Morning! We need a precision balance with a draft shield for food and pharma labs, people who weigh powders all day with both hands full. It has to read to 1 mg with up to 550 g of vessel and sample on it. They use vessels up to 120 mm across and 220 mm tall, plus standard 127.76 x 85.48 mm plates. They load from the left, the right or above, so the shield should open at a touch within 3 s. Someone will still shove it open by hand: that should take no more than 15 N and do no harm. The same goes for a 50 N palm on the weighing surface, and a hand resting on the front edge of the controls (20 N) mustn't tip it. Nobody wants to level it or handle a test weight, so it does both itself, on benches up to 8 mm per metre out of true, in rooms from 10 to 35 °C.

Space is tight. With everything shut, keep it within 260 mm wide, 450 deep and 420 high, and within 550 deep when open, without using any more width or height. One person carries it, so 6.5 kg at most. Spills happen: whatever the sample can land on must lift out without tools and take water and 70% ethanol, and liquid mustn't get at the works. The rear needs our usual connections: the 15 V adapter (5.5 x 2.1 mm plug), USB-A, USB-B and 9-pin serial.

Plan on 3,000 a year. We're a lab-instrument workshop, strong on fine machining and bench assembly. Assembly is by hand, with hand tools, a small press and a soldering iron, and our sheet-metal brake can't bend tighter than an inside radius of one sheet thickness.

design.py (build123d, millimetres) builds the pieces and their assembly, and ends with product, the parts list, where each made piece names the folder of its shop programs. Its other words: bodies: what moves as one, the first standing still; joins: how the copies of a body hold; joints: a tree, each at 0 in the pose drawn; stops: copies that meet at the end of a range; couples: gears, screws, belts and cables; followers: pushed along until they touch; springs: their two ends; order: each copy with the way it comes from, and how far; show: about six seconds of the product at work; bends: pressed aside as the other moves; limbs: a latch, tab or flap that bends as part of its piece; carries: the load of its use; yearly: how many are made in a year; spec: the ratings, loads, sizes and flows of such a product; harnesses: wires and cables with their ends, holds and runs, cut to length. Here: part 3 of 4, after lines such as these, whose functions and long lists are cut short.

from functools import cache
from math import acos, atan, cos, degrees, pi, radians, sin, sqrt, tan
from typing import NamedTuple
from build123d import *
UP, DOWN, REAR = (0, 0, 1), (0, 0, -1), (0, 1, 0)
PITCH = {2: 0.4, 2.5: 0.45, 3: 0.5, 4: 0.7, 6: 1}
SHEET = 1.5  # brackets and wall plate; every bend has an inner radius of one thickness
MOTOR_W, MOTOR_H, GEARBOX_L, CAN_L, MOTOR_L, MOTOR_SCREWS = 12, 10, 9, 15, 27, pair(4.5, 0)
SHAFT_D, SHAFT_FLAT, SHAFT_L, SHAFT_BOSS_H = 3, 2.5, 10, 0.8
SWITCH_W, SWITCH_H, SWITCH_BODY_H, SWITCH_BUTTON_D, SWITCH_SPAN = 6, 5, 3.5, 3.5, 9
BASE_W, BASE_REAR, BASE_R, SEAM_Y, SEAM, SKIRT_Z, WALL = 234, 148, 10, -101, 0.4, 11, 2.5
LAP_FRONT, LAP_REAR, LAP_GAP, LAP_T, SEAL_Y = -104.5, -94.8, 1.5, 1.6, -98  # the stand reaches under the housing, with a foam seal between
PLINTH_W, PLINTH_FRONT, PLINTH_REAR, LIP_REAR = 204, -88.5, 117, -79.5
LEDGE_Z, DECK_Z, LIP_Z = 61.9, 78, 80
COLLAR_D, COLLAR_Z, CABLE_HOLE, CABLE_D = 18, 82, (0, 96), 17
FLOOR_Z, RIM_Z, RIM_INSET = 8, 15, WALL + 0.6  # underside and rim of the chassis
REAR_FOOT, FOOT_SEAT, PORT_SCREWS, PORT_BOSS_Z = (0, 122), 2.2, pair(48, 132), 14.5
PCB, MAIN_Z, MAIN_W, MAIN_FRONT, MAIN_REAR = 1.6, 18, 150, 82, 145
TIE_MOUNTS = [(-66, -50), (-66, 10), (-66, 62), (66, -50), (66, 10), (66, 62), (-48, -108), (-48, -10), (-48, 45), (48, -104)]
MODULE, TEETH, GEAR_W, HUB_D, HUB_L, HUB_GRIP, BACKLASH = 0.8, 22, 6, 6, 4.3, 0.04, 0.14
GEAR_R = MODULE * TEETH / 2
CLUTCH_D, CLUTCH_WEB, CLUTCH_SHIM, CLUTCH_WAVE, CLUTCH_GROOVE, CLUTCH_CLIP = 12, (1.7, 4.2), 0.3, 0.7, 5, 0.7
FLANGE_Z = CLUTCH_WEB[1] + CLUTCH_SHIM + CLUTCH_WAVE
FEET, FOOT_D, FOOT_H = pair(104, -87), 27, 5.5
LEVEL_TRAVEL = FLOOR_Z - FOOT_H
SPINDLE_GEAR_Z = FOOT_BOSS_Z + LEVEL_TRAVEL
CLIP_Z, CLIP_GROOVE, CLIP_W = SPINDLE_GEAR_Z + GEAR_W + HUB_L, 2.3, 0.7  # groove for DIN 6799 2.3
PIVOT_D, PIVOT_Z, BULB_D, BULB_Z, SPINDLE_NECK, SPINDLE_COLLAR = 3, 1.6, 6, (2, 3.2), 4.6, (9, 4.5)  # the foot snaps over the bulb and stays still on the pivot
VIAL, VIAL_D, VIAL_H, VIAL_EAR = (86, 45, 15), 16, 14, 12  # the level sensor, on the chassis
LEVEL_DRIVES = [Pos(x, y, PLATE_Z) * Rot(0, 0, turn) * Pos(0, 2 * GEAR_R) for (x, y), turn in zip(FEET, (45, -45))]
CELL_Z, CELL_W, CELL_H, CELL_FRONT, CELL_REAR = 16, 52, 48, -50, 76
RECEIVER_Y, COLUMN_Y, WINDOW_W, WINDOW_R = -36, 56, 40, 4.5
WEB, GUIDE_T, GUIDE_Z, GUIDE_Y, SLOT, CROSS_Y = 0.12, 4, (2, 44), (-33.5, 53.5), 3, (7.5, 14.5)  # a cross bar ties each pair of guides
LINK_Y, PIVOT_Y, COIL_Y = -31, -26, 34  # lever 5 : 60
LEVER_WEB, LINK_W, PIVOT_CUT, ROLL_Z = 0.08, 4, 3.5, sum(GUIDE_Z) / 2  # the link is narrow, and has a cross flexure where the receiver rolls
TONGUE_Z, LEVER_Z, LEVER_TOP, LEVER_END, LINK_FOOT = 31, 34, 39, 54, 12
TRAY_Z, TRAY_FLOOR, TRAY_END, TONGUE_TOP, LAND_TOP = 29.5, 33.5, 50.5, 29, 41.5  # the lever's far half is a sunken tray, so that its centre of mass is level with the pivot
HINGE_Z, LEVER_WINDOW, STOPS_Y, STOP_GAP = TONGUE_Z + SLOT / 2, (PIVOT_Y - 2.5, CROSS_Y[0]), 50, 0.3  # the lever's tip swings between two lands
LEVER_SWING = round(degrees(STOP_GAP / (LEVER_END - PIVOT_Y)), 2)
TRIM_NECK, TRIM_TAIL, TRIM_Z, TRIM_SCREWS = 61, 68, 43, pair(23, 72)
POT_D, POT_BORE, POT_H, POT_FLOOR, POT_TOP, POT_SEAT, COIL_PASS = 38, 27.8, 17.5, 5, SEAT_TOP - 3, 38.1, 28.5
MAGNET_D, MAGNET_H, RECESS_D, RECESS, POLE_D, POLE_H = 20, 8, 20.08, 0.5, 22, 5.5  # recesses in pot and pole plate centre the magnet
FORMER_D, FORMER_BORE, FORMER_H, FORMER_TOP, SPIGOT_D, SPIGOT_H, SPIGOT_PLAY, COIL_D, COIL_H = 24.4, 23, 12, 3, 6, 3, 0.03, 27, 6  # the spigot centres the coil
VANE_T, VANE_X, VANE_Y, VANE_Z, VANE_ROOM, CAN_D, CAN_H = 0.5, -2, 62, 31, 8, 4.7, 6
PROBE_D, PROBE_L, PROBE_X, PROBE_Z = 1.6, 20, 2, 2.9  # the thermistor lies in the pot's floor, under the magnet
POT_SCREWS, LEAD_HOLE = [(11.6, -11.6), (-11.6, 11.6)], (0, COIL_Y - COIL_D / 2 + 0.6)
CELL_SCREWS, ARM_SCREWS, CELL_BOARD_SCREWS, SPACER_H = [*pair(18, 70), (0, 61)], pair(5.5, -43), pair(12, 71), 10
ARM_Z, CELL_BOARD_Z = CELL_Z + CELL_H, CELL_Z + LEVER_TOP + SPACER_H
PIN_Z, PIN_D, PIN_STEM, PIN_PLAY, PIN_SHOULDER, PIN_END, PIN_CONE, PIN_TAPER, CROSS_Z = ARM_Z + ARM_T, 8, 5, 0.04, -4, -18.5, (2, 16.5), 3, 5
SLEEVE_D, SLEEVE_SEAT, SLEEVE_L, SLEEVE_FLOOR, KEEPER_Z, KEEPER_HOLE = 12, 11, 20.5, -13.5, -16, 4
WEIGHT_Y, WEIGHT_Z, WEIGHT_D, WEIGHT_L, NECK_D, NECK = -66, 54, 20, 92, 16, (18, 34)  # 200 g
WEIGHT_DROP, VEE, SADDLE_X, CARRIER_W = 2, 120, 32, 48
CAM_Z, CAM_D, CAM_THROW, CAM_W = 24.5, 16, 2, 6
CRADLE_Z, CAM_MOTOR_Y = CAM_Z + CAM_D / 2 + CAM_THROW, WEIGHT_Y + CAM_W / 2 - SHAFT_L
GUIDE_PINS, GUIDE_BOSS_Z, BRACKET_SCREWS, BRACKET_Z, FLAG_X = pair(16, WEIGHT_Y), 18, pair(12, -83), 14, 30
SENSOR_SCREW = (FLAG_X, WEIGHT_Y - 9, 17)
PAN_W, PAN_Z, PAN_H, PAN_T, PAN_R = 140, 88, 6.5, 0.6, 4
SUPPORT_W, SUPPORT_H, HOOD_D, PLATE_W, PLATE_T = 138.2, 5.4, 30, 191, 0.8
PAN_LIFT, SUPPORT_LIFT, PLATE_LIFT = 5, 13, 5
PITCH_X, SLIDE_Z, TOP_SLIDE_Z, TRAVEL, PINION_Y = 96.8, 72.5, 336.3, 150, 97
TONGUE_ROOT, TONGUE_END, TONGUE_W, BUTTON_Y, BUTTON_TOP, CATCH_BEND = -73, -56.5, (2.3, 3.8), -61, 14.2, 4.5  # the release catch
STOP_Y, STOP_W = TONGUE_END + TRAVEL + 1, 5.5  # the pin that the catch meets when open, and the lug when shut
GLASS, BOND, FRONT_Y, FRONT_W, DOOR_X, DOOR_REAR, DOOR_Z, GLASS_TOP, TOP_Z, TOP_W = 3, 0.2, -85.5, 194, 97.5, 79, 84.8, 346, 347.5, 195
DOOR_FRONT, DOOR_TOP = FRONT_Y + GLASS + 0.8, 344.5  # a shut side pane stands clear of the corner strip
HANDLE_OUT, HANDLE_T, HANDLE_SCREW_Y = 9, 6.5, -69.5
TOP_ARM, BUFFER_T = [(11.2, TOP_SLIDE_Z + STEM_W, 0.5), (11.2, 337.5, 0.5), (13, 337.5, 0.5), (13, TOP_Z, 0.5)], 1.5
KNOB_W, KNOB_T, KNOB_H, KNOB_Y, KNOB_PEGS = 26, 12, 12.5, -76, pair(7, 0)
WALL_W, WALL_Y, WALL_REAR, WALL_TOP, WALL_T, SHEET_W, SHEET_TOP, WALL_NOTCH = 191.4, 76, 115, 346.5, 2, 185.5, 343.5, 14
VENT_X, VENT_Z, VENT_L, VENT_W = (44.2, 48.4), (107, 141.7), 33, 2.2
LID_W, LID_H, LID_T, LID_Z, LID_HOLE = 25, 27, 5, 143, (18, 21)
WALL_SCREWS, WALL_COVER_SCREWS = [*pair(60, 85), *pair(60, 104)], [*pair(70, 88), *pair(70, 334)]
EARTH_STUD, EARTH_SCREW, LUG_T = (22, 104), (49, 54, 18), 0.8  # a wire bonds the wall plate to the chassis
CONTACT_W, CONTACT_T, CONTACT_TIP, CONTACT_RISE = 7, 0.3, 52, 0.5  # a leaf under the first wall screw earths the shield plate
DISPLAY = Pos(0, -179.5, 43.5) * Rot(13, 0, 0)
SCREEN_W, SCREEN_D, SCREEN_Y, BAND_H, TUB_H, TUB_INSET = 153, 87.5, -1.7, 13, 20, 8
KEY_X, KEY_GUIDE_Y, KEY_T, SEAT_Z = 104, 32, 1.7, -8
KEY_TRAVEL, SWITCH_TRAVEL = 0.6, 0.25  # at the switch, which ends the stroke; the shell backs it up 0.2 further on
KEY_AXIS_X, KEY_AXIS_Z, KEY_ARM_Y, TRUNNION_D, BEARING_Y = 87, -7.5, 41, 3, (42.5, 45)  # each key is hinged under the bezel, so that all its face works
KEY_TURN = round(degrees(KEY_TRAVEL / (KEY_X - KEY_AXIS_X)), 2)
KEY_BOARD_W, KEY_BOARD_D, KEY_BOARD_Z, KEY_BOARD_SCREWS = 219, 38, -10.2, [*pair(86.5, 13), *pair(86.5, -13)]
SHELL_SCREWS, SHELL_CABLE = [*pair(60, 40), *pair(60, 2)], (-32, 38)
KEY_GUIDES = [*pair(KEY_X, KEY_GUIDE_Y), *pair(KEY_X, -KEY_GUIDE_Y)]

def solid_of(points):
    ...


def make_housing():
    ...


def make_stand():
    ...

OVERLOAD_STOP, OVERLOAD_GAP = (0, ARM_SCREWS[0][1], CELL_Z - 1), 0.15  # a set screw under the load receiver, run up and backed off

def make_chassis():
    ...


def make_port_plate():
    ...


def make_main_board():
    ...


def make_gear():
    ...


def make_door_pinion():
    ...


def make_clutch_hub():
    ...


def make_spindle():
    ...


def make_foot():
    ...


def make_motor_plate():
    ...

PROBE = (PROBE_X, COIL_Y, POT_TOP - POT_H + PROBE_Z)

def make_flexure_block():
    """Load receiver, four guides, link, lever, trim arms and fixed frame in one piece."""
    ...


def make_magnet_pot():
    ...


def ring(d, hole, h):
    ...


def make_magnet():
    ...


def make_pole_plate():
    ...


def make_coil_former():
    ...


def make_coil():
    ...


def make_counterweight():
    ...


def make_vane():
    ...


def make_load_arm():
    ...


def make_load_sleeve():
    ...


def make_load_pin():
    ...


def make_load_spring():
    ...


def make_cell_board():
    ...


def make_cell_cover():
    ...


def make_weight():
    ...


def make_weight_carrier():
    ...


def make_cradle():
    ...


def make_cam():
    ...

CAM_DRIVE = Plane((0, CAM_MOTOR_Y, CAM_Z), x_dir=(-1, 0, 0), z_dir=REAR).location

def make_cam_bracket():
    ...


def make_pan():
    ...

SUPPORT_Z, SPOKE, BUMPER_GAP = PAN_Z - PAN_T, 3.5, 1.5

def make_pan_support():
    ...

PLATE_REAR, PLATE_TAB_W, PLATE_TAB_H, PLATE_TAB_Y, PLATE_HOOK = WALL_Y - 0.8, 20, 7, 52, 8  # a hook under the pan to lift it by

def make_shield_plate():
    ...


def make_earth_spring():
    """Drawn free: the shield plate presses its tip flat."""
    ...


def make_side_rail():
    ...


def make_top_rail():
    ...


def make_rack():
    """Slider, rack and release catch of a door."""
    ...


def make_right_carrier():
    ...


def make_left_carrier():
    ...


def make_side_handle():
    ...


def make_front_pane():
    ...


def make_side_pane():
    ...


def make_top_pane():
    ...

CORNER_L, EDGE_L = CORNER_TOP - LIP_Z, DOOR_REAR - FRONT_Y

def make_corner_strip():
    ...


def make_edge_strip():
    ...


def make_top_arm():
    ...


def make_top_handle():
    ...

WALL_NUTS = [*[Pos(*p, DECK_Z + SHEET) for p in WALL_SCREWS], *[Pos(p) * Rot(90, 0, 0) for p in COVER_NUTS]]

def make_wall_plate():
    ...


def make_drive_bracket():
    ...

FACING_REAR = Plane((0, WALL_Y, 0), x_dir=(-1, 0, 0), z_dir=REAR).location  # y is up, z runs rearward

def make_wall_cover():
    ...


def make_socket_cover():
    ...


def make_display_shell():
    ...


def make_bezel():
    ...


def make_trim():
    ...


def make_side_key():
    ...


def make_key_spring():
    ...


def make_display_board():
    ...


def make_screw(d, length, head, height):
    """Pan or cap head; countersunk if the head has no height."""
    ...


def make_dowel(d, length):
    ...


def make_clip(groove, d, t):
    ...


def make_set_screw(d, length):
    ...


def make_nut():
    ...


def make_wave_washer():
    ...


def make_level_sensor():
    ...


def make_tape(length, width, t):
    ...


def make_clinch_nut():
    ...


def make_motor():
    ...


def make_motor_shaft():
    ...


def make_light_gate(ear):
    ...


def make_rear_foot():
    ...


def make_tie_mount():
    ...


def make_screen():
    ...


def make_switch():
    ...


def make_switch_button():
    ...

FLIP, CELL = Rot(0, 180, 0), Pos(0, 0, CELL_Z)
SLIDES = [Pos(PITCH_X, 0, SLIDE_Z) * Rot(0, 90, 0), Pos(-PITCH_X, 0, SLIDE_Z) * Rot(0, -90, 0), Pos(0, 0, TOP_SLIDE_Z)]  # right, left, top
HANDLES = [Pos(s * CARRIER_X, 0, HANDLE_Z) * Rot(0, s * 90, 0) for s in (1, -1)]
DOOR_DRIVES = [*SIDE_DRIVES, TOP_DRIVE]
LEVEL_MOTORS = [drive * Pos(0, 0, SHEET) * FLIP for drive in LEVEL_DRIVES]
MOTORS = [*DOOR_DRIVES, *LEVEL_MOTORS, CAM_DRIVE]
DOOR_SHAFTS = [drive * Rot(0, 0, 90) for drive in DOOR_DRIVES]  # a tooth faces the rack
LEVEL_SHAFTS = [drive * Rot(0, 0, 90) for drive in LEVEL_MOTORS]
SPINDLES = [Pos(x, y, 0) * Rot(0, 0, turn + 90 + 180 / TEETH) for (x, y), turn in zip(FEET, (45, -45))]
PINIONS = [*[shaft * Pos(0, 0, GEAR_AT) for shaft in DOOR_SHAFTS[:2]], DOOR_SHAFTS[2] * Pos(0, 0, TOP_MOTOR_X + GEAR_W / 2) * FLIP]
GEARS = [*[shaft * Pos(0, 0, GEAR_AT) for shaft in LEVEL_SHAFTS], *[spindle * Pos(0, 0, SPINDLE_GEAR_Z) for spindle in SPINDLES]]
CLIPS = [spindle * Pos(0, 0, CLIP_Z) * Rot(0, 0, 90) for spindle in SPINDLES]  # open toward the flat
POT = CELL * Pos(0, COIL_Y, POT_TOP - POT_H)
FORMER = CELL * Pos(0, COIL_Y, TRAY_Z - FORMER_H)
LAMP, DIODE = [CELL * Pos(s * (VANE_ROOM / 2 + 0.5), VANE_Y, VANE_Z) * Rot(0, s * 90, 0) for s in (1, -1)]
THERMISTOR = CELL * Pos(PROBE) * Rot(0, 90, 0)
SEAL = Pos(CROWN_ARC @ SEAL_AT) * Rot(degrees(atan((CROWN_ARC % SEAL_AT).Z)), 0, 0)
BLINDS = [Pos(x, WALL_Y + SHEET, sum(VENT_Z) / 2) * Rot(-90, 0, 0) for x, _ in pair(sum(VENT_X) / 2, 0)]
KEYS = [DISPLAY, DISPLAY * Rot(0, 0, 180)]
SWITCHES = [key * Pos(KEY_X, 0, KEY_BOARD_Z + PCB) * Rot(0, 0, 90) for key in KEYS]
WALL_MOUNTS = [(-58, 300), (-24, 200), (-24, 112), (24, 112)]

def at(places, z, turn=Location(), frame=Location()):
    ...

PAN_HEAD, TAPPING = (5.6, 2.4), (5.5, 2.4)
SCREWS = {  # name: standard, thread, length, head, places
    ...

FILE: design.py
    "Display board screw": ("ISO7045 M3x6", 3, 6, PAN_HEAD, at(KEY_BOARD_SCREWS, KEY_BOARD_Z + PCB, frame=DISPLAY)),
    "Key screw": ("TAPPING 2.9x9.5", 2.9, 9.5, TAPPING, at(KEY_GUIDES, -BAND_H - 0.8, FLIP, DISPLAY))}


def screws(name):
    _, d, length, head, places = SCREWS[name]
    return copies(places, make_screw(d, length, *head))


def copies(places, piece):
    return [place * piece for place in places]


if __name__ == "__main__":
    assembly = Compound(children=[
        Location() * make_chassis(),  # Chassis-1
        Location() * make_housing(),  # Housing-1
        Location() * make_stand(),  # Stand-1
        SEAL * make_tape(BASE_W - 2 * (WALL + LAP_GAP + 0.5), 4, 2),  # Seam seal-1
        Location() * make_port_plate(),  # Port plate-1
        Pos(0, 0, MAIN_Z) * make_main_board(),  # Main board-1
        Pos(*REAR_FOOT, FLOOR_Z) * make_rear_foot(),  # Rear foot-1
        *copies([*at(TIE_MOUNTS, SKIRT_Z), *at(WALL_MOUNTS, SHEET, frame=FACING_REAR)], make_tie_mount()),  # Tie mount
        *copies(SPINDLES, make_spindle()),  # Spindle
        *copies(SPINDLES, make_foot()),  # Foot
        *copies(CLIPS, make_clip(CLIP_GROOVE, 6, 0.6)),  # Spindle clip
        *copies(LEVEL_DRIVES, make_motor_plate()),  # Motor plate
        *copies(DOOR_DRIVES, make_motor()),  # Door motor
        *copies(DOOR_SHAFTS, make_motor_shaft()),  # Door motor shaft
        *copies(MOTORS[3:], make_motor()),  # Slow motor
        *copies([*LEVEL_SHAFTS, CAM_DRIVE], make_motor_shaft()),  # Slow motor shaft
        *copies(GEARS, make_gear()),  # Gear
        *copies(PINIONS, make_door_pinion()),  # Door pinion
        *copies(PINIONS, make_clutch_hub()),  # Clutch hub
        *copies(PINIONS, Pos(0, 0, CLUTCH_WEB[1]) * ring(CLUTCH_D, HUB_D + 0.05, CLUTCH_SHIM)),  # Clutch shim
        *copies(PINIONS, Pos(0, 0, FLANGE_Z - CLUTCH_WAVE) * make_wave_washer()),  # Clutch spring
        *copies(PINIONS, Pos(0, 0, CLUTCH_WEB[0] - CLUTCH_CLIP) * make_clip(CLUTCH_GROOVE, 11, CLUTCH_CLIP)),  # Clutch clip
        Pos(VIAL) * make_level_sensor(),  # Level sensor-1
        CELL * make_flexure_block(),  # Flexure block-1
        POT * make_magnet_pot(),  # Magnet pot-1
        POT * Pos(0, 0, POT_FLOOR - RECESS) * make_magnet(),  # Magnet-1
        POT * Pos(0, 0, POT_H - POLE_H) * make_pole_plate(),  # Pole plate-1
        FORMER * make_coil_former(),  # Coil former-1
        FORMER * Pos(0, 0, 0.5) * make_coil(),  # Coil-1
        CELL * Pos(0, COIL_Y, TRAY_FLOOR + VANE_T) * make_counterweight(),  # Counterweight-1
        CELL * Pos(0, VANE_Y, TRAY_FLOOR) * make_vane(),  # Vane-1
        LAMP * ring(CAN_D, 0, CAN_H),  # Null lamp-1
        DIODE * ring(CAN_D, 0, CAN_H),  # Null sensor-1
        THERMISTOR * ring(PROBE_D, 0, PROBE_L),  # Magnet thermistor-1
        *copies(at(TRIM_SCREWS, LEVER_TOP + 10, frame=CELL), make_set_screw(3, 10)),  # Trim screw
        Pos(*OVERLOAD_STOP[:2], CELL_Z - OVERLOAD_GAP - 6) * FLIP * make_set_screw(4, 6),  # Overload screw-1
        *copies(at(CELL_BOARD_SCREWS, LEVER_TOP, frame=CELL), ring(6, 3.2, SPACER_H)),  # Board spacer
        Pos(0, 0, CELL_BOARD_Z) * make_cell_board(),  # Cell board-1
        Pos(0, 0, ARM_Z) * make_load_arm(),  # Load arm-1
        Pos(0, 0, PIN_Z) * make_load_sleeve(),  # Load sleeve-1
        Pos(0, 0, PIN_Z + SLEEVE_FLOOR) * make_load_spring(),  # Load spring-1
        Pos(0, 0, PIN_Z) * make_load_pin(),  # Load pin-1
        *copies([Pos(-6, 0, PIN_Z + z) * Rot(0, 90, 0) for z in (CROSS_Z, KEEPER_Z)], make_dowel(2, 12)),  # Cross pin
        Location() * make_cell_cover(),  # Cell cover-1
        Location() * make_weight_carrier(),  # Weight carrier-1
        Pos(0, WEIGHT_Y, WEIGHT_Z) * Rot(0, 90, 0) * make_weight(),  # Calibration weight-1
        Location() * make_cradle(),  # Cradle-1
        *copies(at(GUIDE_PINS, SKIRT_Z), make_dowel(4, 28)),  # Guide pin
        CAM_DRIVE * Pos(0, 0, SHAFT_L - CAM_W) * make_cam(),  # Cam-1
        Location() * make_cam_bracket(),  # Cam bracket-1
        Pos(FLAG_X, WEIGHT_Y, SENSOR_SCREW[2]) * make_light_gate(WEIGHT_Y - SENSOR_SCREW[1]),  # Cradle sensor-1
        Pos(0, 0, DECK_Z) * make_shield_plate(),  # Shield plate-1
        Pos(0, 0, SUPPORT_Z) * make_pan_support(),  # Pan support-1

        Pos(0, 0, PAN_Z) * make_pan(),  # Pan-1
        Location() * make_wall_plate(),  # Wall plate-1
        *copies(WALL_NUTS, make_clinch_nut()),  # Wall nut
        *copies(at(WALL_SCREWS, DECK_Z - WALL - 0.5), ring(7, 3.2, 0.5)),  # Sealing washer
        *copies(BLINDS, make_tape(12, VENT_Z[1] - VENT_Z[0] + VENT_L + 6, 0.2)),  # Slot blind
        Pos(WALL_SCREWS[0][0], 0, DECK_Z - CONTACT_T) * make_earth_spring(),  # Earth spring-1
        Pos(*EARTH_STUD, DECK_Z) * solid_of([(1.5, 0), (1.5, 7.6), (1.15, 8)]),  # Earth stud-1
        Pos(*EARTH_STUD, DECK_Z + SHEET + LUG_T) * make_nut(),  # Earth nut-1
        FACING_REAR * make_wall_cover(),  # Wall cover-1
        Pos(0, WALL_Y, LID_Z) * Rot(90, 0, 0) * make_socket_cover(),  # Socket cover-1
        Location() * make_drive_bracket(),  # Drive bracket-1
        *copies(SLIDES[:2], make_side_rail()),  # Side rail
        SLIDES[2] * make_top_rail(),  # Top rail-1
        *copies([slide * Pos(s * 3, STOP_Y, STOP_W) * Rot(0, s * 90, 0) for slide, s in zip(SLIDES, (-1, 1, 1))], make_dowel(2, 6)),  # Stop pin
        *copies(SLIDES[:2], make_rack()),  # Side rack
        SLIDES[2] * make_rack(),  # Top rack-1
        Location() * make_right_carrier(),  # Right carrier-1
        Location() * make_left_carrier(),  # Left carrier-1
        *copies(HANDLES, make_side_handle()),  # Side handle
        *copies([Plane.YZ.location * Pos(DOOR_FRONT, DOOR_Z, x) for x in (DOOR_X, -DOOR_X - GLASS)], make_side_pane()),  # Side pane
        Pos(-FRONT_W / 2, FRONT_Y + GLASS, LEDGE_Z) * Rot(90, 0, 0) * make_front_pane(),  # Front pane-1
        *copies([Pos(0, 0, LIP_Z + CORNER_L / 2) * turn for turn in (Location(), FLIP)], make_corner_strip()),  # Corner strip
        Pos(0, FRONT_Y + GLASS, GLASS_TOP - 3) * Rot(90, 0, 0) * solid_of([(3, 0), (2.5, -BUFFER_T)]),  # Door buffer-1
        Pos(-TOP_W / 2, FRONT_Y, TOP_Z) * make_top_pane(),  # Top pane-1
        *copies([Pos(0, FRONT_Y + EDGE_L / 2, 0) * Rot(0, 0, turn) for turn in (0, 180)], make_edge_strip()),  # Edge strip
        Location() * make_top_arm(),  # Top arm-1
        Pos(0, KNOB_Y, TOP_Z + GLASS) * make_top_handle(),  # Top handle-1
        DISPLAY * make_display_shell(),  # Display shell-1
        DISPLAY * make_bezel(),  # Bezel-1
        DISPLAY * make_trim(),  # Trim-1
        DISPLAY * Pos(0, SCREEN_Y, 0) * make_screen(),  # Touch screen-1
        DISPLAY * Pos(0, 0, KEY_BOARD_Z + PCB) * FLIP * make_display_board(),  # Display board-1
        *copies(SWITCHES, make_switch()),  # Key switch
        *copies(SWITCHES, make_switch_button()),  # Switch button
        *copies(KEYS, make_side_key()),  # Side key
        *copies(at(KEY_GUIDES, SEAT_Z, frame=DISPLAY), make_key_spring()),  # Key spring
        *copies(at(KEY_GUIDES, -BAND_H - 0.8, frame=DISPLAY), ring(9, 3.2, 0.8)),  # Key washer
        *screws("Motor screw"),  # Motor screw
        *screws("Plate screw"),  # Plate screw
        *screws("Cell screw"),  # Cell screw
        *screws("Pot screw"),  # Pot screw
        *screws("Coil screw"),  # Coil screw
        *screws("Arm screw"),  # Arm screw
        *screws("Carrier screw"),  # Carrier screw
        *screws("Cell board screw"),  # Cell board screw
        *screws("Cover screw"),  # Cover screw
        *screws("Bracket screw"),  # Bracket screw
        *screws("Sensor screw"),  # Sensor screw
        *screws("Level sensor screw"),  # Level sensor screw
        *screws("Earth screw"),  # Earth screw
        *screws("Main board screw"),  # Main board screw
        *screws("Port screw"),  # Port screw
        *screws("Foot screw"),  # Foot screw
        *screws("Housing screw"),  # Housing screw
        *screws("Stand screw"),  # Stand screw
        *screws("Wall screw"),  # Wall screw
        *screws("Wall cover screw"),  # Wall cover screw
        *screws("Rail screw"),  # Rail screw
        *screws("Top rail screw"),  # Top rail screw
        *screws("Side rack screw"),  # Side rack screw
        *screws("Top rack screw"),  # Top rack screw
        *screws("Handle screw"),  # Handle screw
        *screws("Shell screw"),  # Shell screw
        *screws("Display board screw"),  # Display board screw
        *screws("Key screw"),  # Key screw
    ])


# ---- Product

WHITE, PAINT, STEEL = "#f1f1f3 plastic", "#f1f1f3 paint", "stainless steel"
MADE = {  # name: material, finish
    "Chassis": ("aluminium A380", "aluminium"), "Housing": ("PBT-GF30", WHITE), "Stand": ("PBT-GF30", WHITE), "Port plate": ("stainless steel 304", STEEL),
    "Main board": ("FR4", "green plastic"), "Cell board": ("FR4", "green plastic"), "Display board": ("FR4", "green plastic"),
    "Spindle": ("stainless steel 303", STEEL), "Foot": ("TPU", "#e8a200 plastic"), "Motor plate": ("stainless steel 304", STEEL),
    "Gear": ("acetal (POM)", "white plastic"), "Door pinion": ("acetal (POM)", "white plastic"), "Clutch hub": ("brass C360", "brass"), "Flexure block": ("aluminium 7075-T6", "aluminium"),
    "Magnet pot": ("free-cutting steel 11SMnPb30", "nickel"), "Pole plate": ("free-cutting steel 11SMnPb30", "nickel"), "Magnet": ("magnet SmCo", "nickel"),
    "Coil former": ("aluminium 6061-T6", "aluminium"), "Coil": ("copper winding", "copper"), "Counterweight": ("brass C360", "brass"),
    "Vane": ("aluminium 5052-H32", "aluminium"), "Load arm": ("aluminium 6061-T6", "aluminium"), "Load pin": ("stainless steel 303", STEEL),
    "Load sleeve": ("brass C360", "brass"), "Load spring": ("stainless steel 304", STEEL), "Earth spring": ("stainless steel 304", STEEL),
    "Cell cover": ("aluminium 5052-H32", "aluminium"), "Weight carrier": ("aluminium 5052-H32", "aluminium"),
    "Calibration weight": ("stainless steel 316", STEEL), "Cradle": ("acetal (POM)", "black plastic"), "Cam": ("PA6", "white plastic"),
    "Cam bracket": ("stainless steel 304", STEEL), "Shield plate": ("stainless steel 316", STEEL), "Pan support": ("aluminium A380", "grey paint"),
    "Pan": ("stainless steel 316", STEEL), "Wall plate": ("stainless steel 304", STEEL), "Wall cover": ("PC-ABS", WHITE),
    "Socket cover": ("PP", "#bdbdbd plastic"), "Drive bracket": ("stainless steel 304", STEEL),
    "Side rail": ("aluminium 6063-T6", "#2b2b2d anodised"), "Top rail": ("aluminium 6063-T6", "aluminium"),
    "Side rack": ("acetal (POM)", "black plastic"), "Top rack": ("acetal (POM)", WHITE),
    "Right carrier": ("aluminium 6063-T6", PAINT), "Left carrier": ("aluminium 6063-T6", PAINT), "Top arm": ("aluminium 6063-T6", PAINT),
    "Side handle": ("PA6", WHITE), "Top handle": ("PA6", WHITE),
    "Front pane": ("soda-lime glass", "clear"), "Side pane": ("soda-lime glass", "clear"), "Top pane": ("soda-lime glass", "clear"),
    "Corner strip": ("PC", "clear"), "Edge strip": ("PC", "clear"),
    "Display shell": ("aluminium A380", PAINT), "Bezel": ("PC", "black plastic"), "Trim": ("PC-ABS", "#e8a200 plastic"),
    "Side key": ("PBT-GF30", WHITE), "Key spring": ("stainless steel 304", STEEL)}
MOTOR_THREADS = [{"male": False, "d": 1.6, "pitch": 0.35, "from": [x, 0, 0], "to": [x, 0, -1.5]} for x, _ in MOTOR_SCREWS]
FAST, SLOW, SWITCH = "micro metal gear motor N20, 12 V, 100 rpm", "micro metal gear motor N20, 12 V, 30 rpm", "tactile switch 6 x 6 x 5, surface mount, 1.6 N"


def unit(name, material, finish, grams, **more):
    return {"bought": name, "material": material, "finish": finish, "grams": grams, **more}


def each(name, *numbers):
    return [f"{name}-{n}" for n in numbers or range(1, len(SCREWS[name][4]) + 1)]


def point(place, *p):
    return [round(v, 3) for v in (place * Pos(*p)).position]


def way(place, *v):
    return [round(a - b, 4) for a, b in zip((place * Pos(*v)).position, place.position)]


def put(names, source=UP, travel=30, **more):
    return {"put": [names] if isinstance(names, str) else names, "from": list(source), "travel": travel, **more}


def group(name, *steps):
    return {"group": name, "steps": [{"put": [steps[0]]}, *steps[1:]]}


def motor_steps(kind, n, index):
    """A motor comes from behind its plate, its screws from the front."""
    return [put([f"{kind} motor-{n}", f"{kind} motor shaft-{n}"], way(MOTORS[index], 0, 0, -1), 12),
            put(each("Motor screw", 2 * index + 1, 2 * index + 2), way(MOTORS[index], 0, 0, 1), 5)]


pieces = {name: {"folder": "rack" if name.endswith(" rack") else name.lower().replace(" ", "_"), "material": material, "finish": finish} for name, (material, finish) in MADE.items()}
pieces |= {name: {"bought": screw[0]} for name, screw in SCREWS.items()}
pieces |= {name: unit(SCREWS[name][0], STEEL, STEEL, 0.2, threads=[{"male": True, "d": 2.2, "pitch": -0.8, "from": [0, 0, -1], "to": [0, 0, -SCREWS[name][2]]}])
           for name in ("Side rack screw", "Top rack screw")}
pieces |= {
    "Door motor": unit(FAST, "steel", "zinc steel", 8.5, threads=MOTOR_THREADS), "Door motor shaft": unit(FAST, "steel", "steel", 1.5),
    "Slow motor": unit(SLOW, "steel", "zinc steel", 8.5, threads=MOTOR_THREADS), "Slow motor shaft": unit(SLOW, "steel", "steel", 1.5),
    "Key switch": unit(SWITCH, "pa6", "black plastic", 0.25), "Switch button": unit(SWITCH, "pom", "grey plastic", 0.034),
    "Touch screen": unit("7 inch colour touch display module, serial interface, 5 V 2.5 W", "glass", "#e4e6e8 paint", 190),
    "Null lamp": unit("infrared LED in metal can TO-46, with leads, 10 mA", "steel", "nickel", 0.3),
    "Null sensor": unit("split photodiode in metal can TO-46, with leads", "steel", "nickel", 0.3),
    "Magnet thermistor": unit("NTC thermistor probe 1.6 x 20, 10 kohm, with leads", STEEL, STEEL, 0.3),
    "Level sensor": unit("bubble level with optical read-out, 0.01 degree, I2C, 3.3 V 10 mA, with leads", "pc", "black plastic", 4),
    "Cradle sensor": unit("slotted photo microsensor with leads, 5 V 15 mA", "pc", "black plastic", 1.5),
    "Rear foot": unit("rubber foot 15 x 8, screw hole M3, 5 kg", "rubber", "black rubber", 1.6),
    "Tie mount": unit("self-adhesive cable tie mount 12 x 12", "pa6", "white plastic", 0.3),
    "Door buffer": {"bought": "FOOT 6x1.5", "finish": "grey rubber"}, "Key washer": unit("large washer ISO 7093, 3.2 x 9 x 0.8", "steel", "zinc steel", 0.35),
    "Clutch shim": unit("shim ring 6 x 12 x 0.3, steel, DIN 988", "steel", "steel", 0.2), "Clutch clip": {"bought": "DIN6799 5"},
    "Clutch spring": unit("wave spring washer 6.4 x 12 x 0.15, for 6 mm shaft, 1.05 high when free, 30 N", "spring steel", "steel", 0.1, flexible=True),
    "Board spacer": unit("aluminium round spacer M3 x 10, plain, outside 6", "aluminium", "aluminium", 0.55),
    "Seam seal": unit("self-adhesive EPDM foam tape 4 x 2", "foam", "black rubber", 0.3), "Slot blind": unit("self-adhesive polyester tape 12 x 0.2", "PET", "black plastic", 0.25),
    "Trim screw": {"bought": "ISO4026 M3x10"}, "Overload screw": {"bought": "ISO4026 M4x6"}, "Sealing washer": {"bought": "NYLON M3"},
    "Earth stud": {"bought": "STUD M3x8"}, "Earth nut": {"bought": "ISO4032 M3"}, "Spindle clip": {"bought": "DIN6799 2.3"}, "Wall nut": {"bought": "CLINCH M3"},
    "Guide pin": {"bought": "ISO2338 4x28"}, "Stop pin": {"bought": "ISO2338 2x6"}, "Cross pin": {"bought": "ISO2338 2x12 A4"}}
pieces["Spindle"]["threads"] = [{"male": True, "d": 6, "pitch": 1, "from": [0, 0, FOOT_H + 2], "to": [0, 0, SPINDLE_GEAR_Z]}]
pieces["Earth spring"]["flexible"] = True
pieces["Coil screw"] |= {"material": "brass", "finish": "brass"}  # nothing that moves with the pan may be magnetic
for name in ("Arm screw", "Carrier screw", "Cross pin"):
    pieces[name] |= {"material": "stainless steel 316", "finish": STEEL}

DOORS, SIDES, NORMAL = ("right", "left", "top"), ("right", "left"), way(DISPLAY, 0, 0, 1)
INTO, FRONT, RIGHT, LEFT = [-v for v in NORMAL], (0, -1, 0), (1, 0, 0), (-1, 0, 0)
DOOR_TURN, LEVEL_TURN, RACKS = TRAVEL / radians(GEAR_R), 360 * LEVEL_TRAVEL / PITCH[6], ("Side rack-1", "Side rack-2", "Top rack-1")
NUTS = each("Wall nut", *range(1, len(WALL_NUTS) + 1))
MOUNTS = each("Tie mount", *range(1, len(TIE_MOUNTS) + len(WALL_MOUNTS) + 1))

bodies = {"frame": ["Chassis-1"], "cam": ["Cam-1", "Slow motor shaft-3"], "cradle": ["Cradle-1"], "weight": ["Calibration weight-1"],
          "load pin": ["Load pin-1", *each("Cross pin", 1, 2)], "pan": ["Pan-1"], "support": ["Pan support-1"], "plate": ["Shield plate-1"],
          "top door": ["Top pane-1", "Top arm-1", "Top rack-1", "Top handle-1", *each("Edge strip", 1, 2), *each("Top rack screw")]}
joints = [
    {"name": "cam", "type": "hinge", "on": "frame", "moves": "cam", "at": point(CAM_DRIVE, 0, 0, 0), "axis": REAR},
    {"name": "cradle", "type": "slide", "on": "frame", "moves": "cradle", "at": [0, WEIGHT_Y, CRADLE_Z], "axis": UP, "range": [-2 * CAM_THROW, 0]},
    {"name": "weight", "type": "slide", "on": "frame", "moves": "weight", "at": [0, WEIGHT_Y, WEIGHT_Z], "axis": UP, "range": [-WEIGHT_DROP, 0], "lifts_off": True},
    {"name": "overload", "type": "slide", "on": "frame", "moves": "load pin", "at": [0, 0, PIN_Z], "axis": UP, "range": [-BUMPER_GAP, 0]},
    {"name": "support", "type": "slide", "on": "load pin", "moves": "support", "at": [0, 0, PIN_Z], "axis": UP, "range": [0, SUPPORT_LIFT], "lifts_off": True},
    {"name": "pan", "type": "slide", "on": "support", "moves": "pan", "at": [0, 0, PAN_Z], "axis": UP, "range": [0, PAN_LIFT], "lifts_off": True},
    {"name": "plate", "type": "slide", "on": "frame", "moves": "plate", "at": [0, 0, DECK_Z], "axis": UP, "range": [0, PLATE_LIFT], "lifts_off": True,
     "after": {"support": SUPPORT_LIFT}}]
stops = [{"joint": "pan", "at": 0, "between": ["Pan-1", "Pan support-1"]}, {"joint": "support", "at": 0, "between": ["Pan support-1", "Load pin-1"]},
         {"joint": "overload", "at": 0, "between": ["Cross pin-2", "Load sleeve-1"]}, {"joint": "overload", "at": -BUMPER_GAP, "between": ["Pan support-1", "Shield plate-1"]},
         {"joint": "plate", "at": 0, "between": ["Shield plate-1", "Housing-1"]},
         {"joint": "weight", "at": -WEIGHT_DROP, "between": ["Calibration weight-1", "Weight carrier-1"]},
         *[{"joint": "lever", "at": end, "between": ["lever", "Flexure block-1"]} for end in (-LEVER_SWING, LEVER_SWING)]]
followers = [{"joint": "cradle", "between": ["Cradle-1", "Cam-1"], "toward": -1}, {"joint": "weight", "between": ["Calibration weight-1", "Cradle-1"], "toward": -1}]
limbs = [{"name": "lever", "of": "Flexure block-1", "box": [[-CELL_W, LINK_Y - 2, TRAY_Z - STOP_GAP / 2], [CELL_W, LEVER_END + 0.25, LEVER_TOP + STOP_GAP / 2]],
          "at": point(CELL, 0, PIVOT_Y, HINGE_Z), "axis": RIGHT, "range": [-LEVER_SWING, LEVER_SWING], "with": ["Coil former-1", "Coil-1", "Counterweight-1", "Coil screw-1", "Vane-1"]}]
# Glass, strips, bezel and trim are bonded with elastic glue, drawn without thickness
joins = [["Magnet-1", "Magnet pot-1", "glue"], ["Pole plate-1", "Magnet-1", "glue"], ["Coil-1", "Coil former-1", "glue"], ["Magnet thermistor-1", "Magnet pot-1", "glue"],
         ["Null lamp-1", "Flexure block-1", "glue"], ["Null sensor-1", "Flexure block-1", "glue"], ["Load sleeve-1", "Load arm-1", "press"],
         ["Cam-1", "Slow motor shaft-3", "press"], ["Seam seal-1", "Stand-1", "glue"], ["Earth stud-1", "Wall plate-1", "press"],
         ["Socket cover-1", "Wall plate-1", "snap"], ["Front pane-1", "Housing-1", "glue"], ["Door buffer-1", "Front pane-1", "glue"],
         ["Top pane-1", "Top arm-1", "glue"], ["Top handle-1", "Top pane-1", "glue"], ["Stop pin-3", "Top rail-1", "press"],
         ["Touch screen-1", "Bezel-1", "glue"], ["Bezel-1", "Display shell-1", "glue"], ["Trim-1", "Display shell-1", "glue"],
         *[[nut, "Wall plate-1", "press"] for nut in NUTS],
         *[[mount, "Chassis-1" if k < len(TIE_MOUNTS) else "Wall plate-1", "glue"] for k, mount in enumerate(MOUNTS)]]
springs = [{"copy": "Load spring-1", "from": ["frame", [0, 0, PIN_Z + SLEEVE_FLOOR]], "to": ["load pin", [0, 0, PIN_Z + PIN_SHOULDER]]}]
couples, door_steps, level_steps, clutch_steps = [], [], [], []

# A door's motor turns the hub, and the clutch takes the pinion along; under a hand the hub stands and the pinion slips on it.
# With its catch pressed a door slides on past its range and out of its rail
for n, (door, rack, axis) in enumerate(zip(DOORS, RACKS, (UP, DOWN, LEFT)), 1):
    hub, pinion, shim, spring, clip = [f"{name}-{n}" for name in ("Clutch hub", "Door pinion", "Clutch shim", "Clutch spring", "Clutch clip")]
    bodies |= {f"{door} pinion": [pinion], f"{door} hub": [hub, shim, spring, clip, f"Door motor shaft-{n}"]}
    joins.append([hub, f"Door motor shaft-{n}", "glue"])
    joints += [{"name": f"{door} pinion", "type": "hinge", "on": "frame", "moves": f"{door} pinion", "at": point(DOOR_DRIVES[n - 1], 0, 0, 0), "axis": axis, "range": [0, DOOR_TURN]},
               {"name": f"{door} clutch", "type": "hinge", "on": "frame", "moves": f"{door} hub", "at": point(PINIONS[n - 1], 0, 0, 0), "axis": axis, "holds_by": [shim, pinion]},
               {"name": f"{door} door", "type": "slide", "on": "frame", "moves": f"{door} door", "at": point(SLIDES[n - 1], 0, PINION_Y, 0), "axis": REAR, "range": [0, TRAVEL]}]
    couples.append({"follows": f"{door} door", "drive": f"{door} pinion", "ratio": radians(GEAR_R), "between": [rack, pinion]})
    clutch_steps.append(group(f"{door} clutch", hub, *[put(copy, way(PINIONS[n - 1], *DOWN), 10) for copy in (spring, shim, pinion)], put(clip, way(PINIONS[n - 1], *LEFT), 10)))
    stops += [{"joint": f"{door} door", "at": TRAVEL, "between": [f"{door} catch", f"Stop pin-{n}"]},
              {"joint": f"{door} door", "at": 0, "between": [rack, f"Stop pin-{n}"]}]
    limbs.append({"name": f"{door} catch", "of": rack, "box": [[-5.5, TONGUE_ROOT, 2], [5.5, TONGUE_END + 0.5, BUTTON_TOP + 1]],
                  "at": point(SLIDES[n - 1], 0, TONGUE_ROOT, sum(TONGUE_W) / 2), "axis": way(SLIDES[n - 1], *LEFT), "range": [0, CATCH_BEND]})

# The feet stay on the bench and raise the balance
for n, side in enumerate(SIDES, 1):
    carrier_copy, rack_screws, outward = f"{side.title()} carrier-1", each("Side rack screw", *range(5 * n - 4, 5 * n + 1)), (RIGHT, LEFT)[n - 1]
    key_copies = [f"Side key-{n}", *each("Key washer", n, n + 2), *each("Key screw", n, n + 2)]
    bodies |= {f"{side} door": [carrier_copy, f"Side pane-{n}", f"Side rack-{n}", f"Side handle-{n}", f"Handle screw-{n}", *rack_screws],
               f"{side} level gear": [f"Gear-{n}", f"Slow motor shaft-{n}"], f"{side} foot": [f"Spindle-{n}", f"Gear-{n + 2}", f"Spindle clip-{n}"], f"{side} pad": [f"Foot-{n}"],
               f"{side} key": key_copies, f"{side} button": [f"Switch button-{n}"]}
    joins += [[f"Side pane-{n}", carrier_copy, "glue"], [f"Corner strip-{n}", "Front pane-1", "glue"], [f"Edge strip-{n}", "Top pane-1", "glue"],
              [f"Stop pin-{n}", f"Side rail-{n}", "press"], [f"Guide pin-{n}", "Chassis-1", "press"], [f"Cross pin-{n}", "Load pin-1", "press"], [f"Slot blind-{n}", "Wall plate-1", "glue"],
              [f"Gear-{n}", f"Slow motor shaft-{n}", "press"], [f"Gear-{n + 2}", f"Spindle-{n}", "press"], [f"Key switch-{n}", "Display board-1", "solder"]]
    joints += [{"name": f"{side} level", "type": "hinge", "on": "frame", "moves": f"{side} level gear", "at": point(LEVEL_MOTORS[n - 1], 0, 0, 0), "axis": UP,
                "range": [-LEVEL_TURN, LEVEL_TURN], "lifted": True},
               {"name": f"{side} foot", "type": "screw", "on": "frame", "moves": f"{side} foot", "at": [*FEET[n - 1], FLOOR_Z], "axis": UP, "pitch": PITCH[6],
                "range": [-LEVEL_TURN, LEVEL_TURN], "lifted": True},
               {"name": f"{side} pad", "type": "hinge", "on": f"{side} foot", "moves": f"{side} pad", "at": [*FEET[n - 1], PIVOT_Z], "axis": UP},
               {"name": f"{side} key", "type": "hinge", "on": "frame", "moves": f"{side} key", "at": point(KEYS[n - 1], KEY_AXIS_X, 0, KEY_AXIS_Z), "axis": way(KEYS[n - 1], *REAR),
                "range": [0, KEY_TURN]},
               {"name": f"{side} button", "type": "slide", "on": "frame", "moves": f"{side} button", "at": point(SWITCHES[n - 1], 0, 0, SWITCH_H), "axis": INTO, "range": [0, SWITCH_TRAVEL]}]
    couples.append({"follows": f"{side} foot", "drive": f"{side} level", "ratio": -1, "between": [f"Gear-{n + 2}", f"Gear-{n}"]})
    stops += [{"joint": f"{side} foot", "at": LEVEL_TURN, "between": [f"Spindle-{n}", "Chassis-1"]}, {"joint": f"{side} foot", "at": -LEVEL_TURN, "between": [f"Gear-{n + 2}", "Chassis-1"]},
              {"joint": f"{side} key", "at": 0, "between": [f"Key washer-{n}", "Display shell-1"]}, {"joint": f"{side} key", "at": KEY_TURN, "between": [f"Side key-{n}", f"Switch button-{n}"]}]
    followers.append({"joint": f"{side} button", "between": [f"Switch button-{n}", f"Side key-{n}"], "toward": -1})
    springs += [{"copy": f"Key spring-{k}", "from": ["frame", point(DISPLAY, *KEY_GUIDES[k - 1], SEAT_Z)], "to": [f"{side} key", point(DISPLAY, *KEY_GUIDES[k - 1], -KEY_T)]} for k in (n, n + 2)]
    level_steps += [group(f"{side} foot", f"Spindle-{n}", put(f"Foot-{n}", DOWN)), put(f"@{side} foot", DOWN), put(f"Gear-{n + 2}"),
                    put(f"Spindle clip-{n}", way(CLIPS[n - 1], -1, 0, 0), 6),
                    group(f"{side} level drive", f"Motor plate-{n}", *motor_steps("Slow", n, n + 2), put(f"Gear-{n}", DOWN, 12)),
                    put(f"@{side} level drive"), put(each("Plate screw", 2 * n - 1, 2 * n))]
    door_steps += [group(f"{side} door", carrier_copy, put(f"Side rack-{n}", [-v for v in outward]), put(rack_screws, outward), put(f"Side handle-{n}", outward),
                         put(f"Handle screw-{n}", outward), put(f"Side pane-{n}")),
                   put(f"@{side} door", REAR, 210)]

order = [
    {"put": ["Chassis-1"]}, put("Rear foot-1", DOWN), put("Foot screw-1", DOWN), put(MOUNTS[:len(TIE_MOUNTS)]), put(each("Guide pin", 1, 2)), *level_steps,
    group("cam drive", "Cam bracket-1", *motor_steps("Slow", 3, 5), put("Cam-1", REAR, 12)), put("@cam drive"), put(each("Bracket screw")),
    put("Cradle sensor-1"), put("Sensor screw-1"), put("Cradle-1"),
    group("coil", "Coil former-1", put("Coil-1", DOWN)),
    group("magnet system", "Magnet pot-1", put("Magnet-1"), put("Pole plate-1")),
    group("load arm", "Load arm-1", put("Load sleeve-1", DOWN), put("Load spring-1"), put("Load pin-1"), put(each("Cross pin", 1, 2), RIGHT)),
    group("cell", "Flexure block-1", put("Null lamp-1", RIGHT), put("Null sensor-1", LEFT), put("@coil", DOWN, 40), put("Vane-1"), put("Counterweight-1"), put("Coil screw-1"),
          put("@magnet system", DOWN, 40), put(each("Pot screw")), put("Magnet thermistor-1", RIGHT), put(each("Trim screw", 1, 2)),
          put(each("Board spacer", 1, 2)), put("Cell board-1"), put(each("Cell board screw")),
          put("@load arm"), put(each("Arm screw")), put("Weight carrier-1", FRONT), put(each("Carrier screw"), FRONT)),
    put("@cell", UP, 60), put(each("Cell screw"), DOWN), put("Overload screw-1", DOWN), put("Calibration weight-1"), put("Level sensor-1"), put(each("Level sensor screw")),
    put("Main board-1"), put(each("Main board screw")), put("Cell cover-1", UP, 80), put(each("Cover screw")), put("Earth screw-1"), put("Port plate-1", REAR), put(each("Port screw"), DOWN),
    group("display board", "Display board-1", *[put([f"Key switch-{n}", f"Switch button-{n}"], NORMAL) for n in (1, 2)]),
    group("screen", "Bezel-1", put("Touch screen-1", INTO)),
    group("display", "Display shell-1", put("@display board", NORMAL), put(each("Display board screw"), NORMAL), put(each("Key spring", 1, 2, 3, 4), NORMAL),
          put(each("Side key", 1, 2), NORMAL), put(each("Key washer", 1, 2, 3, 4), INTO), put(each("Key screw"), INTO), put("@screen", NORMAL), put("Trim-1", NORMAL),
          put("Stand-1", INTO), put(each("Shell screw"), INTO)),
    put("@display", UP, 60), put(each("Stand screw"), DOWN), put("Seam seal-1"), *clutch_steps,
    group("top rail", "Top rail-1", put("Stop pin-3", RIGHT)),
    group("top drive", "Drive bracket-1", *motor_steps("Door", 3, 2), put("@top clutch", LEFT, 12)),
    group("rear wall", "Wall plate-1", {"put": NUTS[6:], "path": [[0, -5, 0], [0, 0, -30]]}, {"put": NUTS[4:6], "path": [[0, -5, 0], [0, 0, 30]]}, put(NUTS[:4]),
          put("Earth stud-1", DOWN), put([*MOUNTS[len(TIE_MOUNTS):], *each("Slot blind", 1, 2)], REAR, 10), put("Socket cover-1", FRONT), *motor_steps("Door", 1, 0), *motor_steps("Door", 2, 1),
          put("@right clutch", DOWN), put("@left clutch", DOWN), put("@top drive", DOWN), put("@top rail"), put(each("Top rail screw"), DOWN, 10)),
    group("upper part", "Housing-1", put("Earth spring-1"), put("@rear wall"), put(each("Sealing washer", 1, 2, 3, 4), DOWN), put(each("Wall screw"), DOWN),
          put("Side rail-1", RIGHT), put("Side rail-2", LEFT), put(each("Rail screw", 1, 2, 3), LEFT, 10), put(each("Rail screw", 4, 5, 6), RIGHT, 10), put(each("Stop pin", 1, 2))),
    put("@upper part", UP, 90), put(each("Housing screw"), DOWN, 50), {"put": ["Earth nut-1"], "path": [[0, 0, 25], [0, 40, 0]]}, put("Wall cover-1", REAR, 50), put(each("Wall cover screw"), REAR),
    group("front pane", "Front pane-1", put(each("Corner strip", 1), RIGHT), put(each("Corner strip", 2), LEFT), put("Door buffer-1", REAR)), put("@front pane"),
    put("Shield plate-1", UP, 20), put("Pan support-1"), put("Pan-1"), *door_steps,
    group("top door", "Top arm-1", put("Top rack-1", DOWN), put(each("Top rack screw")), put("Top pane-1"), put("Top handle-1"), put(each("Edge strip", 1, 2))),
    put("@top door", REAR, 210)]


def tie(n):
    """A cable tie on the nth mount: on the chassis the wires run rearward, on the wall upward."""
    on_chassis, mount = n <= len(TIE_MOUNTS), (TIE_MOUNTS + WALL_MOUNTS)[n - 1]
    return {"tie": f"Tie mount-{n}", "at": [*mount, SKIRT_Z + 5.4] if on_chassis else point(FACING_REAR, *mount, SHEET + 5.4), "along": REAR if on_chassis else UP}


def terminals(copy, index, *out):
    motor, end = MOTORS[index], 1 - MOTOR_L
    return {"on": copy, "by": "solder", "at": point(motor, 0, 0, end), "out": way(motor, *out), "pins": {"1": point(motor, 4, 0, end), "2": point(motor, -4, 0, end)}}


def socket(board_name, ref, **more):
    return {"board": f"{board_name} board-1", "ref": ref, **more}


def motor_wires(n, end, pin):
    return [[f"M{n}A", f"main.{pin}", f"{end}.1", "AWG28 red", 0.22], [f"M{n}B", f"main.{pin + 1}", f"{end}.2", "AWG28 black", 0.22]]


def straight_through(first, second, nets, size, amps):
    colours = ("red", "black", "yellow", "green", "blue", "white")
    return [[net, f"{first}.{k}", f"{second}.{k}", f"{size} {colours[k - 1]}", amps if k < 3 else 0.01] for k, net in enumerate(nets.split(), 1)]


def dab(x, y, z, along, on="Flexure block-1"):
    return {"by": "glue", "on": on, "at": point(CELL, x, y, z), "along": along}


def cell_leads(name, ref, copy, place, nets, run, amps, **holds):
    """Two leads from a part in the block to their pads on the cell board."""
    return {"name": name, "after": "Cell board screw-1", "holds": holds, "runs": [["part", *run, "board"]],
            "ends": {"board": socket("Cell", ref), "part": {"on": copy, "by": "lead", "at": point(place, 0, 0, 0), "out": way(place, *UP), "row": REAR, "pitch": 0.8}},
            "wires": [[net, f"board.{k}", f"part.{k}", f"AWG32 {colour}", amps] for k, (net, colour) in enumerate(zip(nets.split(), ("red", "black")), 1)]}


def up_the_side(side, y):
    return [point(CELL, side * (SIDE + 2), y, z) for z in (VANE_Z + 4, CELL_H + 3)]


SIDE = CELL_W / 2 + 0.5
harnesses = [
    {"name": "Left foot", "after": "Main board screw-1", "ends": {"main": socket("Main", "J6"), "motor": terminals("Slow motor-2", 4, 0, 1, 0)},
     "holds": {f"t{n}": tie(n) for n in (1, 2, 3)}, "runs": [["main", 45, "t3", 54, "t2", 62, "t1", 70, "motor"]], "wires": motor_wires(5, "motor", 1)},
    {"name": "Right foot and cam", "after": "Main board screw-1",
     "ends": {"main": socket("Main", "J7"), "foot": terminals("Slow motor-1", 3, 0, 1, 0), "cam": terminals("Slow motor-3", 5, 0, 0, -1),
              "sensor": {"on": "Cradle sensor-1", "by": "lead", "at": [FLAG_X + 6, WEIGHT_Y, SENSOR_SCREW[2] + 2], "out": RIGHT, "row": REAR, "pitch": 1.2}},
     "holds": {f"t{n}": tie(n) for n in (4, 5, 6, 10)},
     "runs": [["main", 48, "t6", 54, "t5", 62, "t4", 70, "foot"], ["t4", 60, "t10", 65, "cam"], ["t4", 40, "sensor"]],
     "wires": [*motor_wires(4, "foot", 1), *motor_wires(6, "cam", 3), ["+5V", "main.5", "sensor.1", "AWG28 brown", 0.02],
               ["CRADLE", "main.6", "sensor.2", "AWG28 white", 0.01], ["GND", "main.7", "sensor.3", "AWG28 blue", 0.02]]},
    # The coil's hair wires ride on the lever, and cross to the frame slack, along the pivot's axis
    {"name": "Coil leads", "after": "Cell board screw-1",
     "ends": {"board": socket("Cell", "J2"), "coil": {"on": "Coil-1", "by": "lead", "at": point(CELL, *LEAD_HOLE, TRAY_Z - FORMER_H + COIL_H + 0.5), "out": UP, "row": RIGHT, "pitch": 1}},
     "holds": {"lever": dab(12, sum(CROSS_Y) / 2, LEVER_TOP + 0.5, FRONT, "lever"), "pivot": dab(8, LEVER_WINDOW[0] + 0.5, LEVER_Z + 2, LEFT, "lever"), "tongue": dab(-14, PIVOT_Y + 5, TONGUE_TOP + 0.5, LEFT),
               "front": dab(-SIDE, PIVOT_Y + 14, ROLL_Z, REAR), "rear": dab(-SIDE, COLUMN_Y + 1.5, TONGUE_Z, UP)},
     "runs": [["coil", 29, point(CELL, *LEAD_HOLE, TRAY_FLOOR + 2), "lever", 44, "pivot", 25, "tongue", 28, point(CELL, -SIDE - 1, PIVOT_Y + 6, TONGUE_Z), "front", 76, "rear", 39, "board"]],
     "wires": [[f"COIL{k}", f"board.{k}", f"coil.{k}", "AWG44 red", 0.017] for k in (1, 2)]},
    cell_leads("Null lamp", "J3", "Null lamp-1", LAMP * Pos(0, 0, CAN_H), "LAMP GND", [51, *up_the_side(1, VANE_Y)], 0.01),
    cell_leads("Null sensor", "J4", "Null sensor-1", DIODE * Pos(0, 0, CAN_H), "MID PHOTO", [51, *up_the_side(-1, VANE_Y)], 0.001),
    cell_leads("Thermistor", "J5", "Magnet thermistor-1", THERMISTOR * Pos(0, 0, PROBE_L), "HEAT GND",
               [38, point(CELL, SIDE + 2, COIL_Y + 4, PROBE[2]), "dab", 55, *up_the_side(1, COLUMN_Y)], 0.001, dab=dab(SIDE + 0.2, COLUMN_Y + 1.5, ROLL_Z - 2, UP)),

    {"name": "Level sensor", "after": "Main board screw-1",
     "ends": {"main": socket("Main", "J10"), "sensor": {"on": "Level sensor-1", "by": "lead", "at": point(Pos(VIAL), 0, VIAL_D / 2, VIAL_H - 3), "out": REAR, "row": RIGHT, "pitch": 1.2}},
     "runs": [["main", 68, "sensor"]], "wires": straight_through("main", "sensor", "+3V3 GND SCL SDA", "AWG28", 0.01)},
    {"name": "Earth", "after": "Earth nut-1",
     "ends": {"chassis": {"on": "Earth screw-1", "by": "ring M3", "at": EARTH_SCREW, "out": REAR, "row": UP, "after": "Earth screw-1"},
              "wall": {"on": "Earth stud-1", "by": "ring M3", "at": [*EARTH_STUD, DECK_Z + SHEET], "out": FRONT, "row": UP}},
     "runs": [["chassis", 135, [30, 92, 50], [CABLE_HOLE[0] + 5, CABLE_HOLE[1], DECK_Z], [12, 88, DECK_Z + 14], "wall"]], "wires": [["GND", "chassis.1", "wall.1", "AWG22 green", 0.01]]},
    {"name": "Cell", "after": "Cover screw-1", "ends": {"main": socket("Main", "J8"), "cell": socket("Cell", "J1")}, "runs": [["main", 65, "cell"]],
     "wires": straight_through("main", "cell", "+5VA GND WAKE SCK DATA SELECT", "AWG28", 0.05)},
    {"name": "Screen", "after": "Display board screw-1",
     "ends": {"board": socket("Display", "J2"), "screen": {"on": "Touch screen-1", "by": "JST GH 4", "at": point(DISPLAY, 26, SCREEN_Y + 38.5, -9.8), "out": LEFT, "row": way(DISPLAY, *REAR)}},
     "runs": [["board", 55, "screen"]], "wires": straight_through("board", "screen", "+5V GND TX RX", "AWG26", 0.5)},
    {"name": "Display", "after": "Stand screw-1", "ends": {"main": socket("Main", "J9"), "board": socket("Display", "J1", after="Display board screw-1")},
     "holds": {f"t{n}": tie(n) for n in (7, 8, 9)},
     "runs": [["main", 58, "t9", 57, "t8", 101, "t7", 65, point(DISPLAY, *SHELL_CABLE, -TUB_H), "board"]], "wires": straight_through("main", "board", "+5V GND TX RX KEY1 KEY2", "AWG26", 0.5)},
    {"name": "Doors", "after": "Wall screw-1",
     "ends": {"main": socket("Main", "J5", keyed="a red housing"), **{door: terminals(f"Door motor-{n}", n - 1, 0, 0, -1) for n, door in enumerate(DOORS, 1)}},
     "holds": {**{f"t{n}": tie(n) for n in (11, 12, 13, 14)}, "fork": {"at": [*CABLE_HOLE, DECK_Z + 6], "along": UP}},
     "runs": [["main", 110, "fork", 42, "t13", 91, "t12", 112, "t11", 45, "top"], ["t13", 90, "right"], ["fork", 42, "t14", 90, "left"]],
     "wires": [wire for n, door in enumerate(DOORS, 1) for wire in motor_wires(n, door, 2 * n - 1)]}]


def act(name, joint, travel, grip, place, by, curve):
    return {"act": name, "joint": joint, "from": 0, "to": travel, "grip": grip, "at": place, "hold": "Chassis-1", "by": by, "curve": curve, "source": "worked"}


def door_drag(n, rail_copy):
    """The rack rubs in its rail, and the pinion between the shim and clip that the wave washer presses on it."""
    return [[RACKS[n - 1], rail_copy], f"Clutch spring-{n}", [f"Door pinion-{n}", f"Clutch shim-{n}"], [f"Door pinion-{n}", f"Clutch clip-{n}"]]


DOOR_CURVE = [[0, 3], [10, 7.4], [TRAVEL - 50, 7.4], [TRAVEL, 8.7]]  # at a hand's speed the clutch slips; the overhang raises the friction at the end
acts = [
    act("key press", "right key", KEY_TURN, "Side key-1", point(DISPLAY, KEY_X, 0, 0), ["Key spring-1", "Key spring-3", "switch dome"],
        [[0, 1.2], [0.6 * KEY_TURN, 1.4], [0.88 * KEY_TURN, 3], [0.96 * KEY_TURN, 2.4], [KEY_TURN, 3.5]]),
    act("slide a side door open", "right door", TRAVEL, "Side handle-1", point(HANDLES[0], 0, LIP_REAR + HANDLE_T / 2, HANDLE_OUT / 2),
        door_drag(1, "Side rail-1"), DOOR_CURVE),
    act("slide the top door open", "top door", TRAVEL, "Top handle-1", [0, KNOB_Y, TOP_Z + GLASS + KNOB_H / 2], door_drag(3, "Top rail-1"), DOOR_CURVE),
    {"act": "lift", "mate": "beaker 250 ml", "grip": "Pan-1", "at": [0, 0, PAN_Z], "from": 0, "to": 30, "by": ["weight"], "curve": [[0, 3.4], [30, 3.4]], "source": "worked"},
    act("release a door", "right catch", CATCH_BEND, "Side rack-1", point(SLIDES[0], 0, BUTTON_Y, BUTTON_TOP), ["Side rack-1"], [[0, 0], [CATCH_BEND, 7.5]]),
    act("lift", "pan", PAN_LIFT, "Pan-1", [PAN_W / 2, 0, PAN_Z - PAN_H], ["weight"], [[0, 1.1], [PAN_LIFT, 1.1]]),
    act("lift", "support", SUPPORT_LIFT, "Pan support-1", [SUPPORT_W / 2, 0, SUPPORT_Z - SUPPORT_H], ["weight", "cone seat, wedged by the last load"], [[0, 6], [0.3, 1.7], [SUPPORT_LIFT, 1.7]]),
    act("lift", "plate", PLATE_LIFT, "Shield plate-1", [0, PLATE_TAB_Y + PLATE_HOOK - 2, DECK_Z + PLATE_TAB_H - PLATE_T], ["weight"], [[0, 1.8], [PLATE_LIFT, 1.8]])]
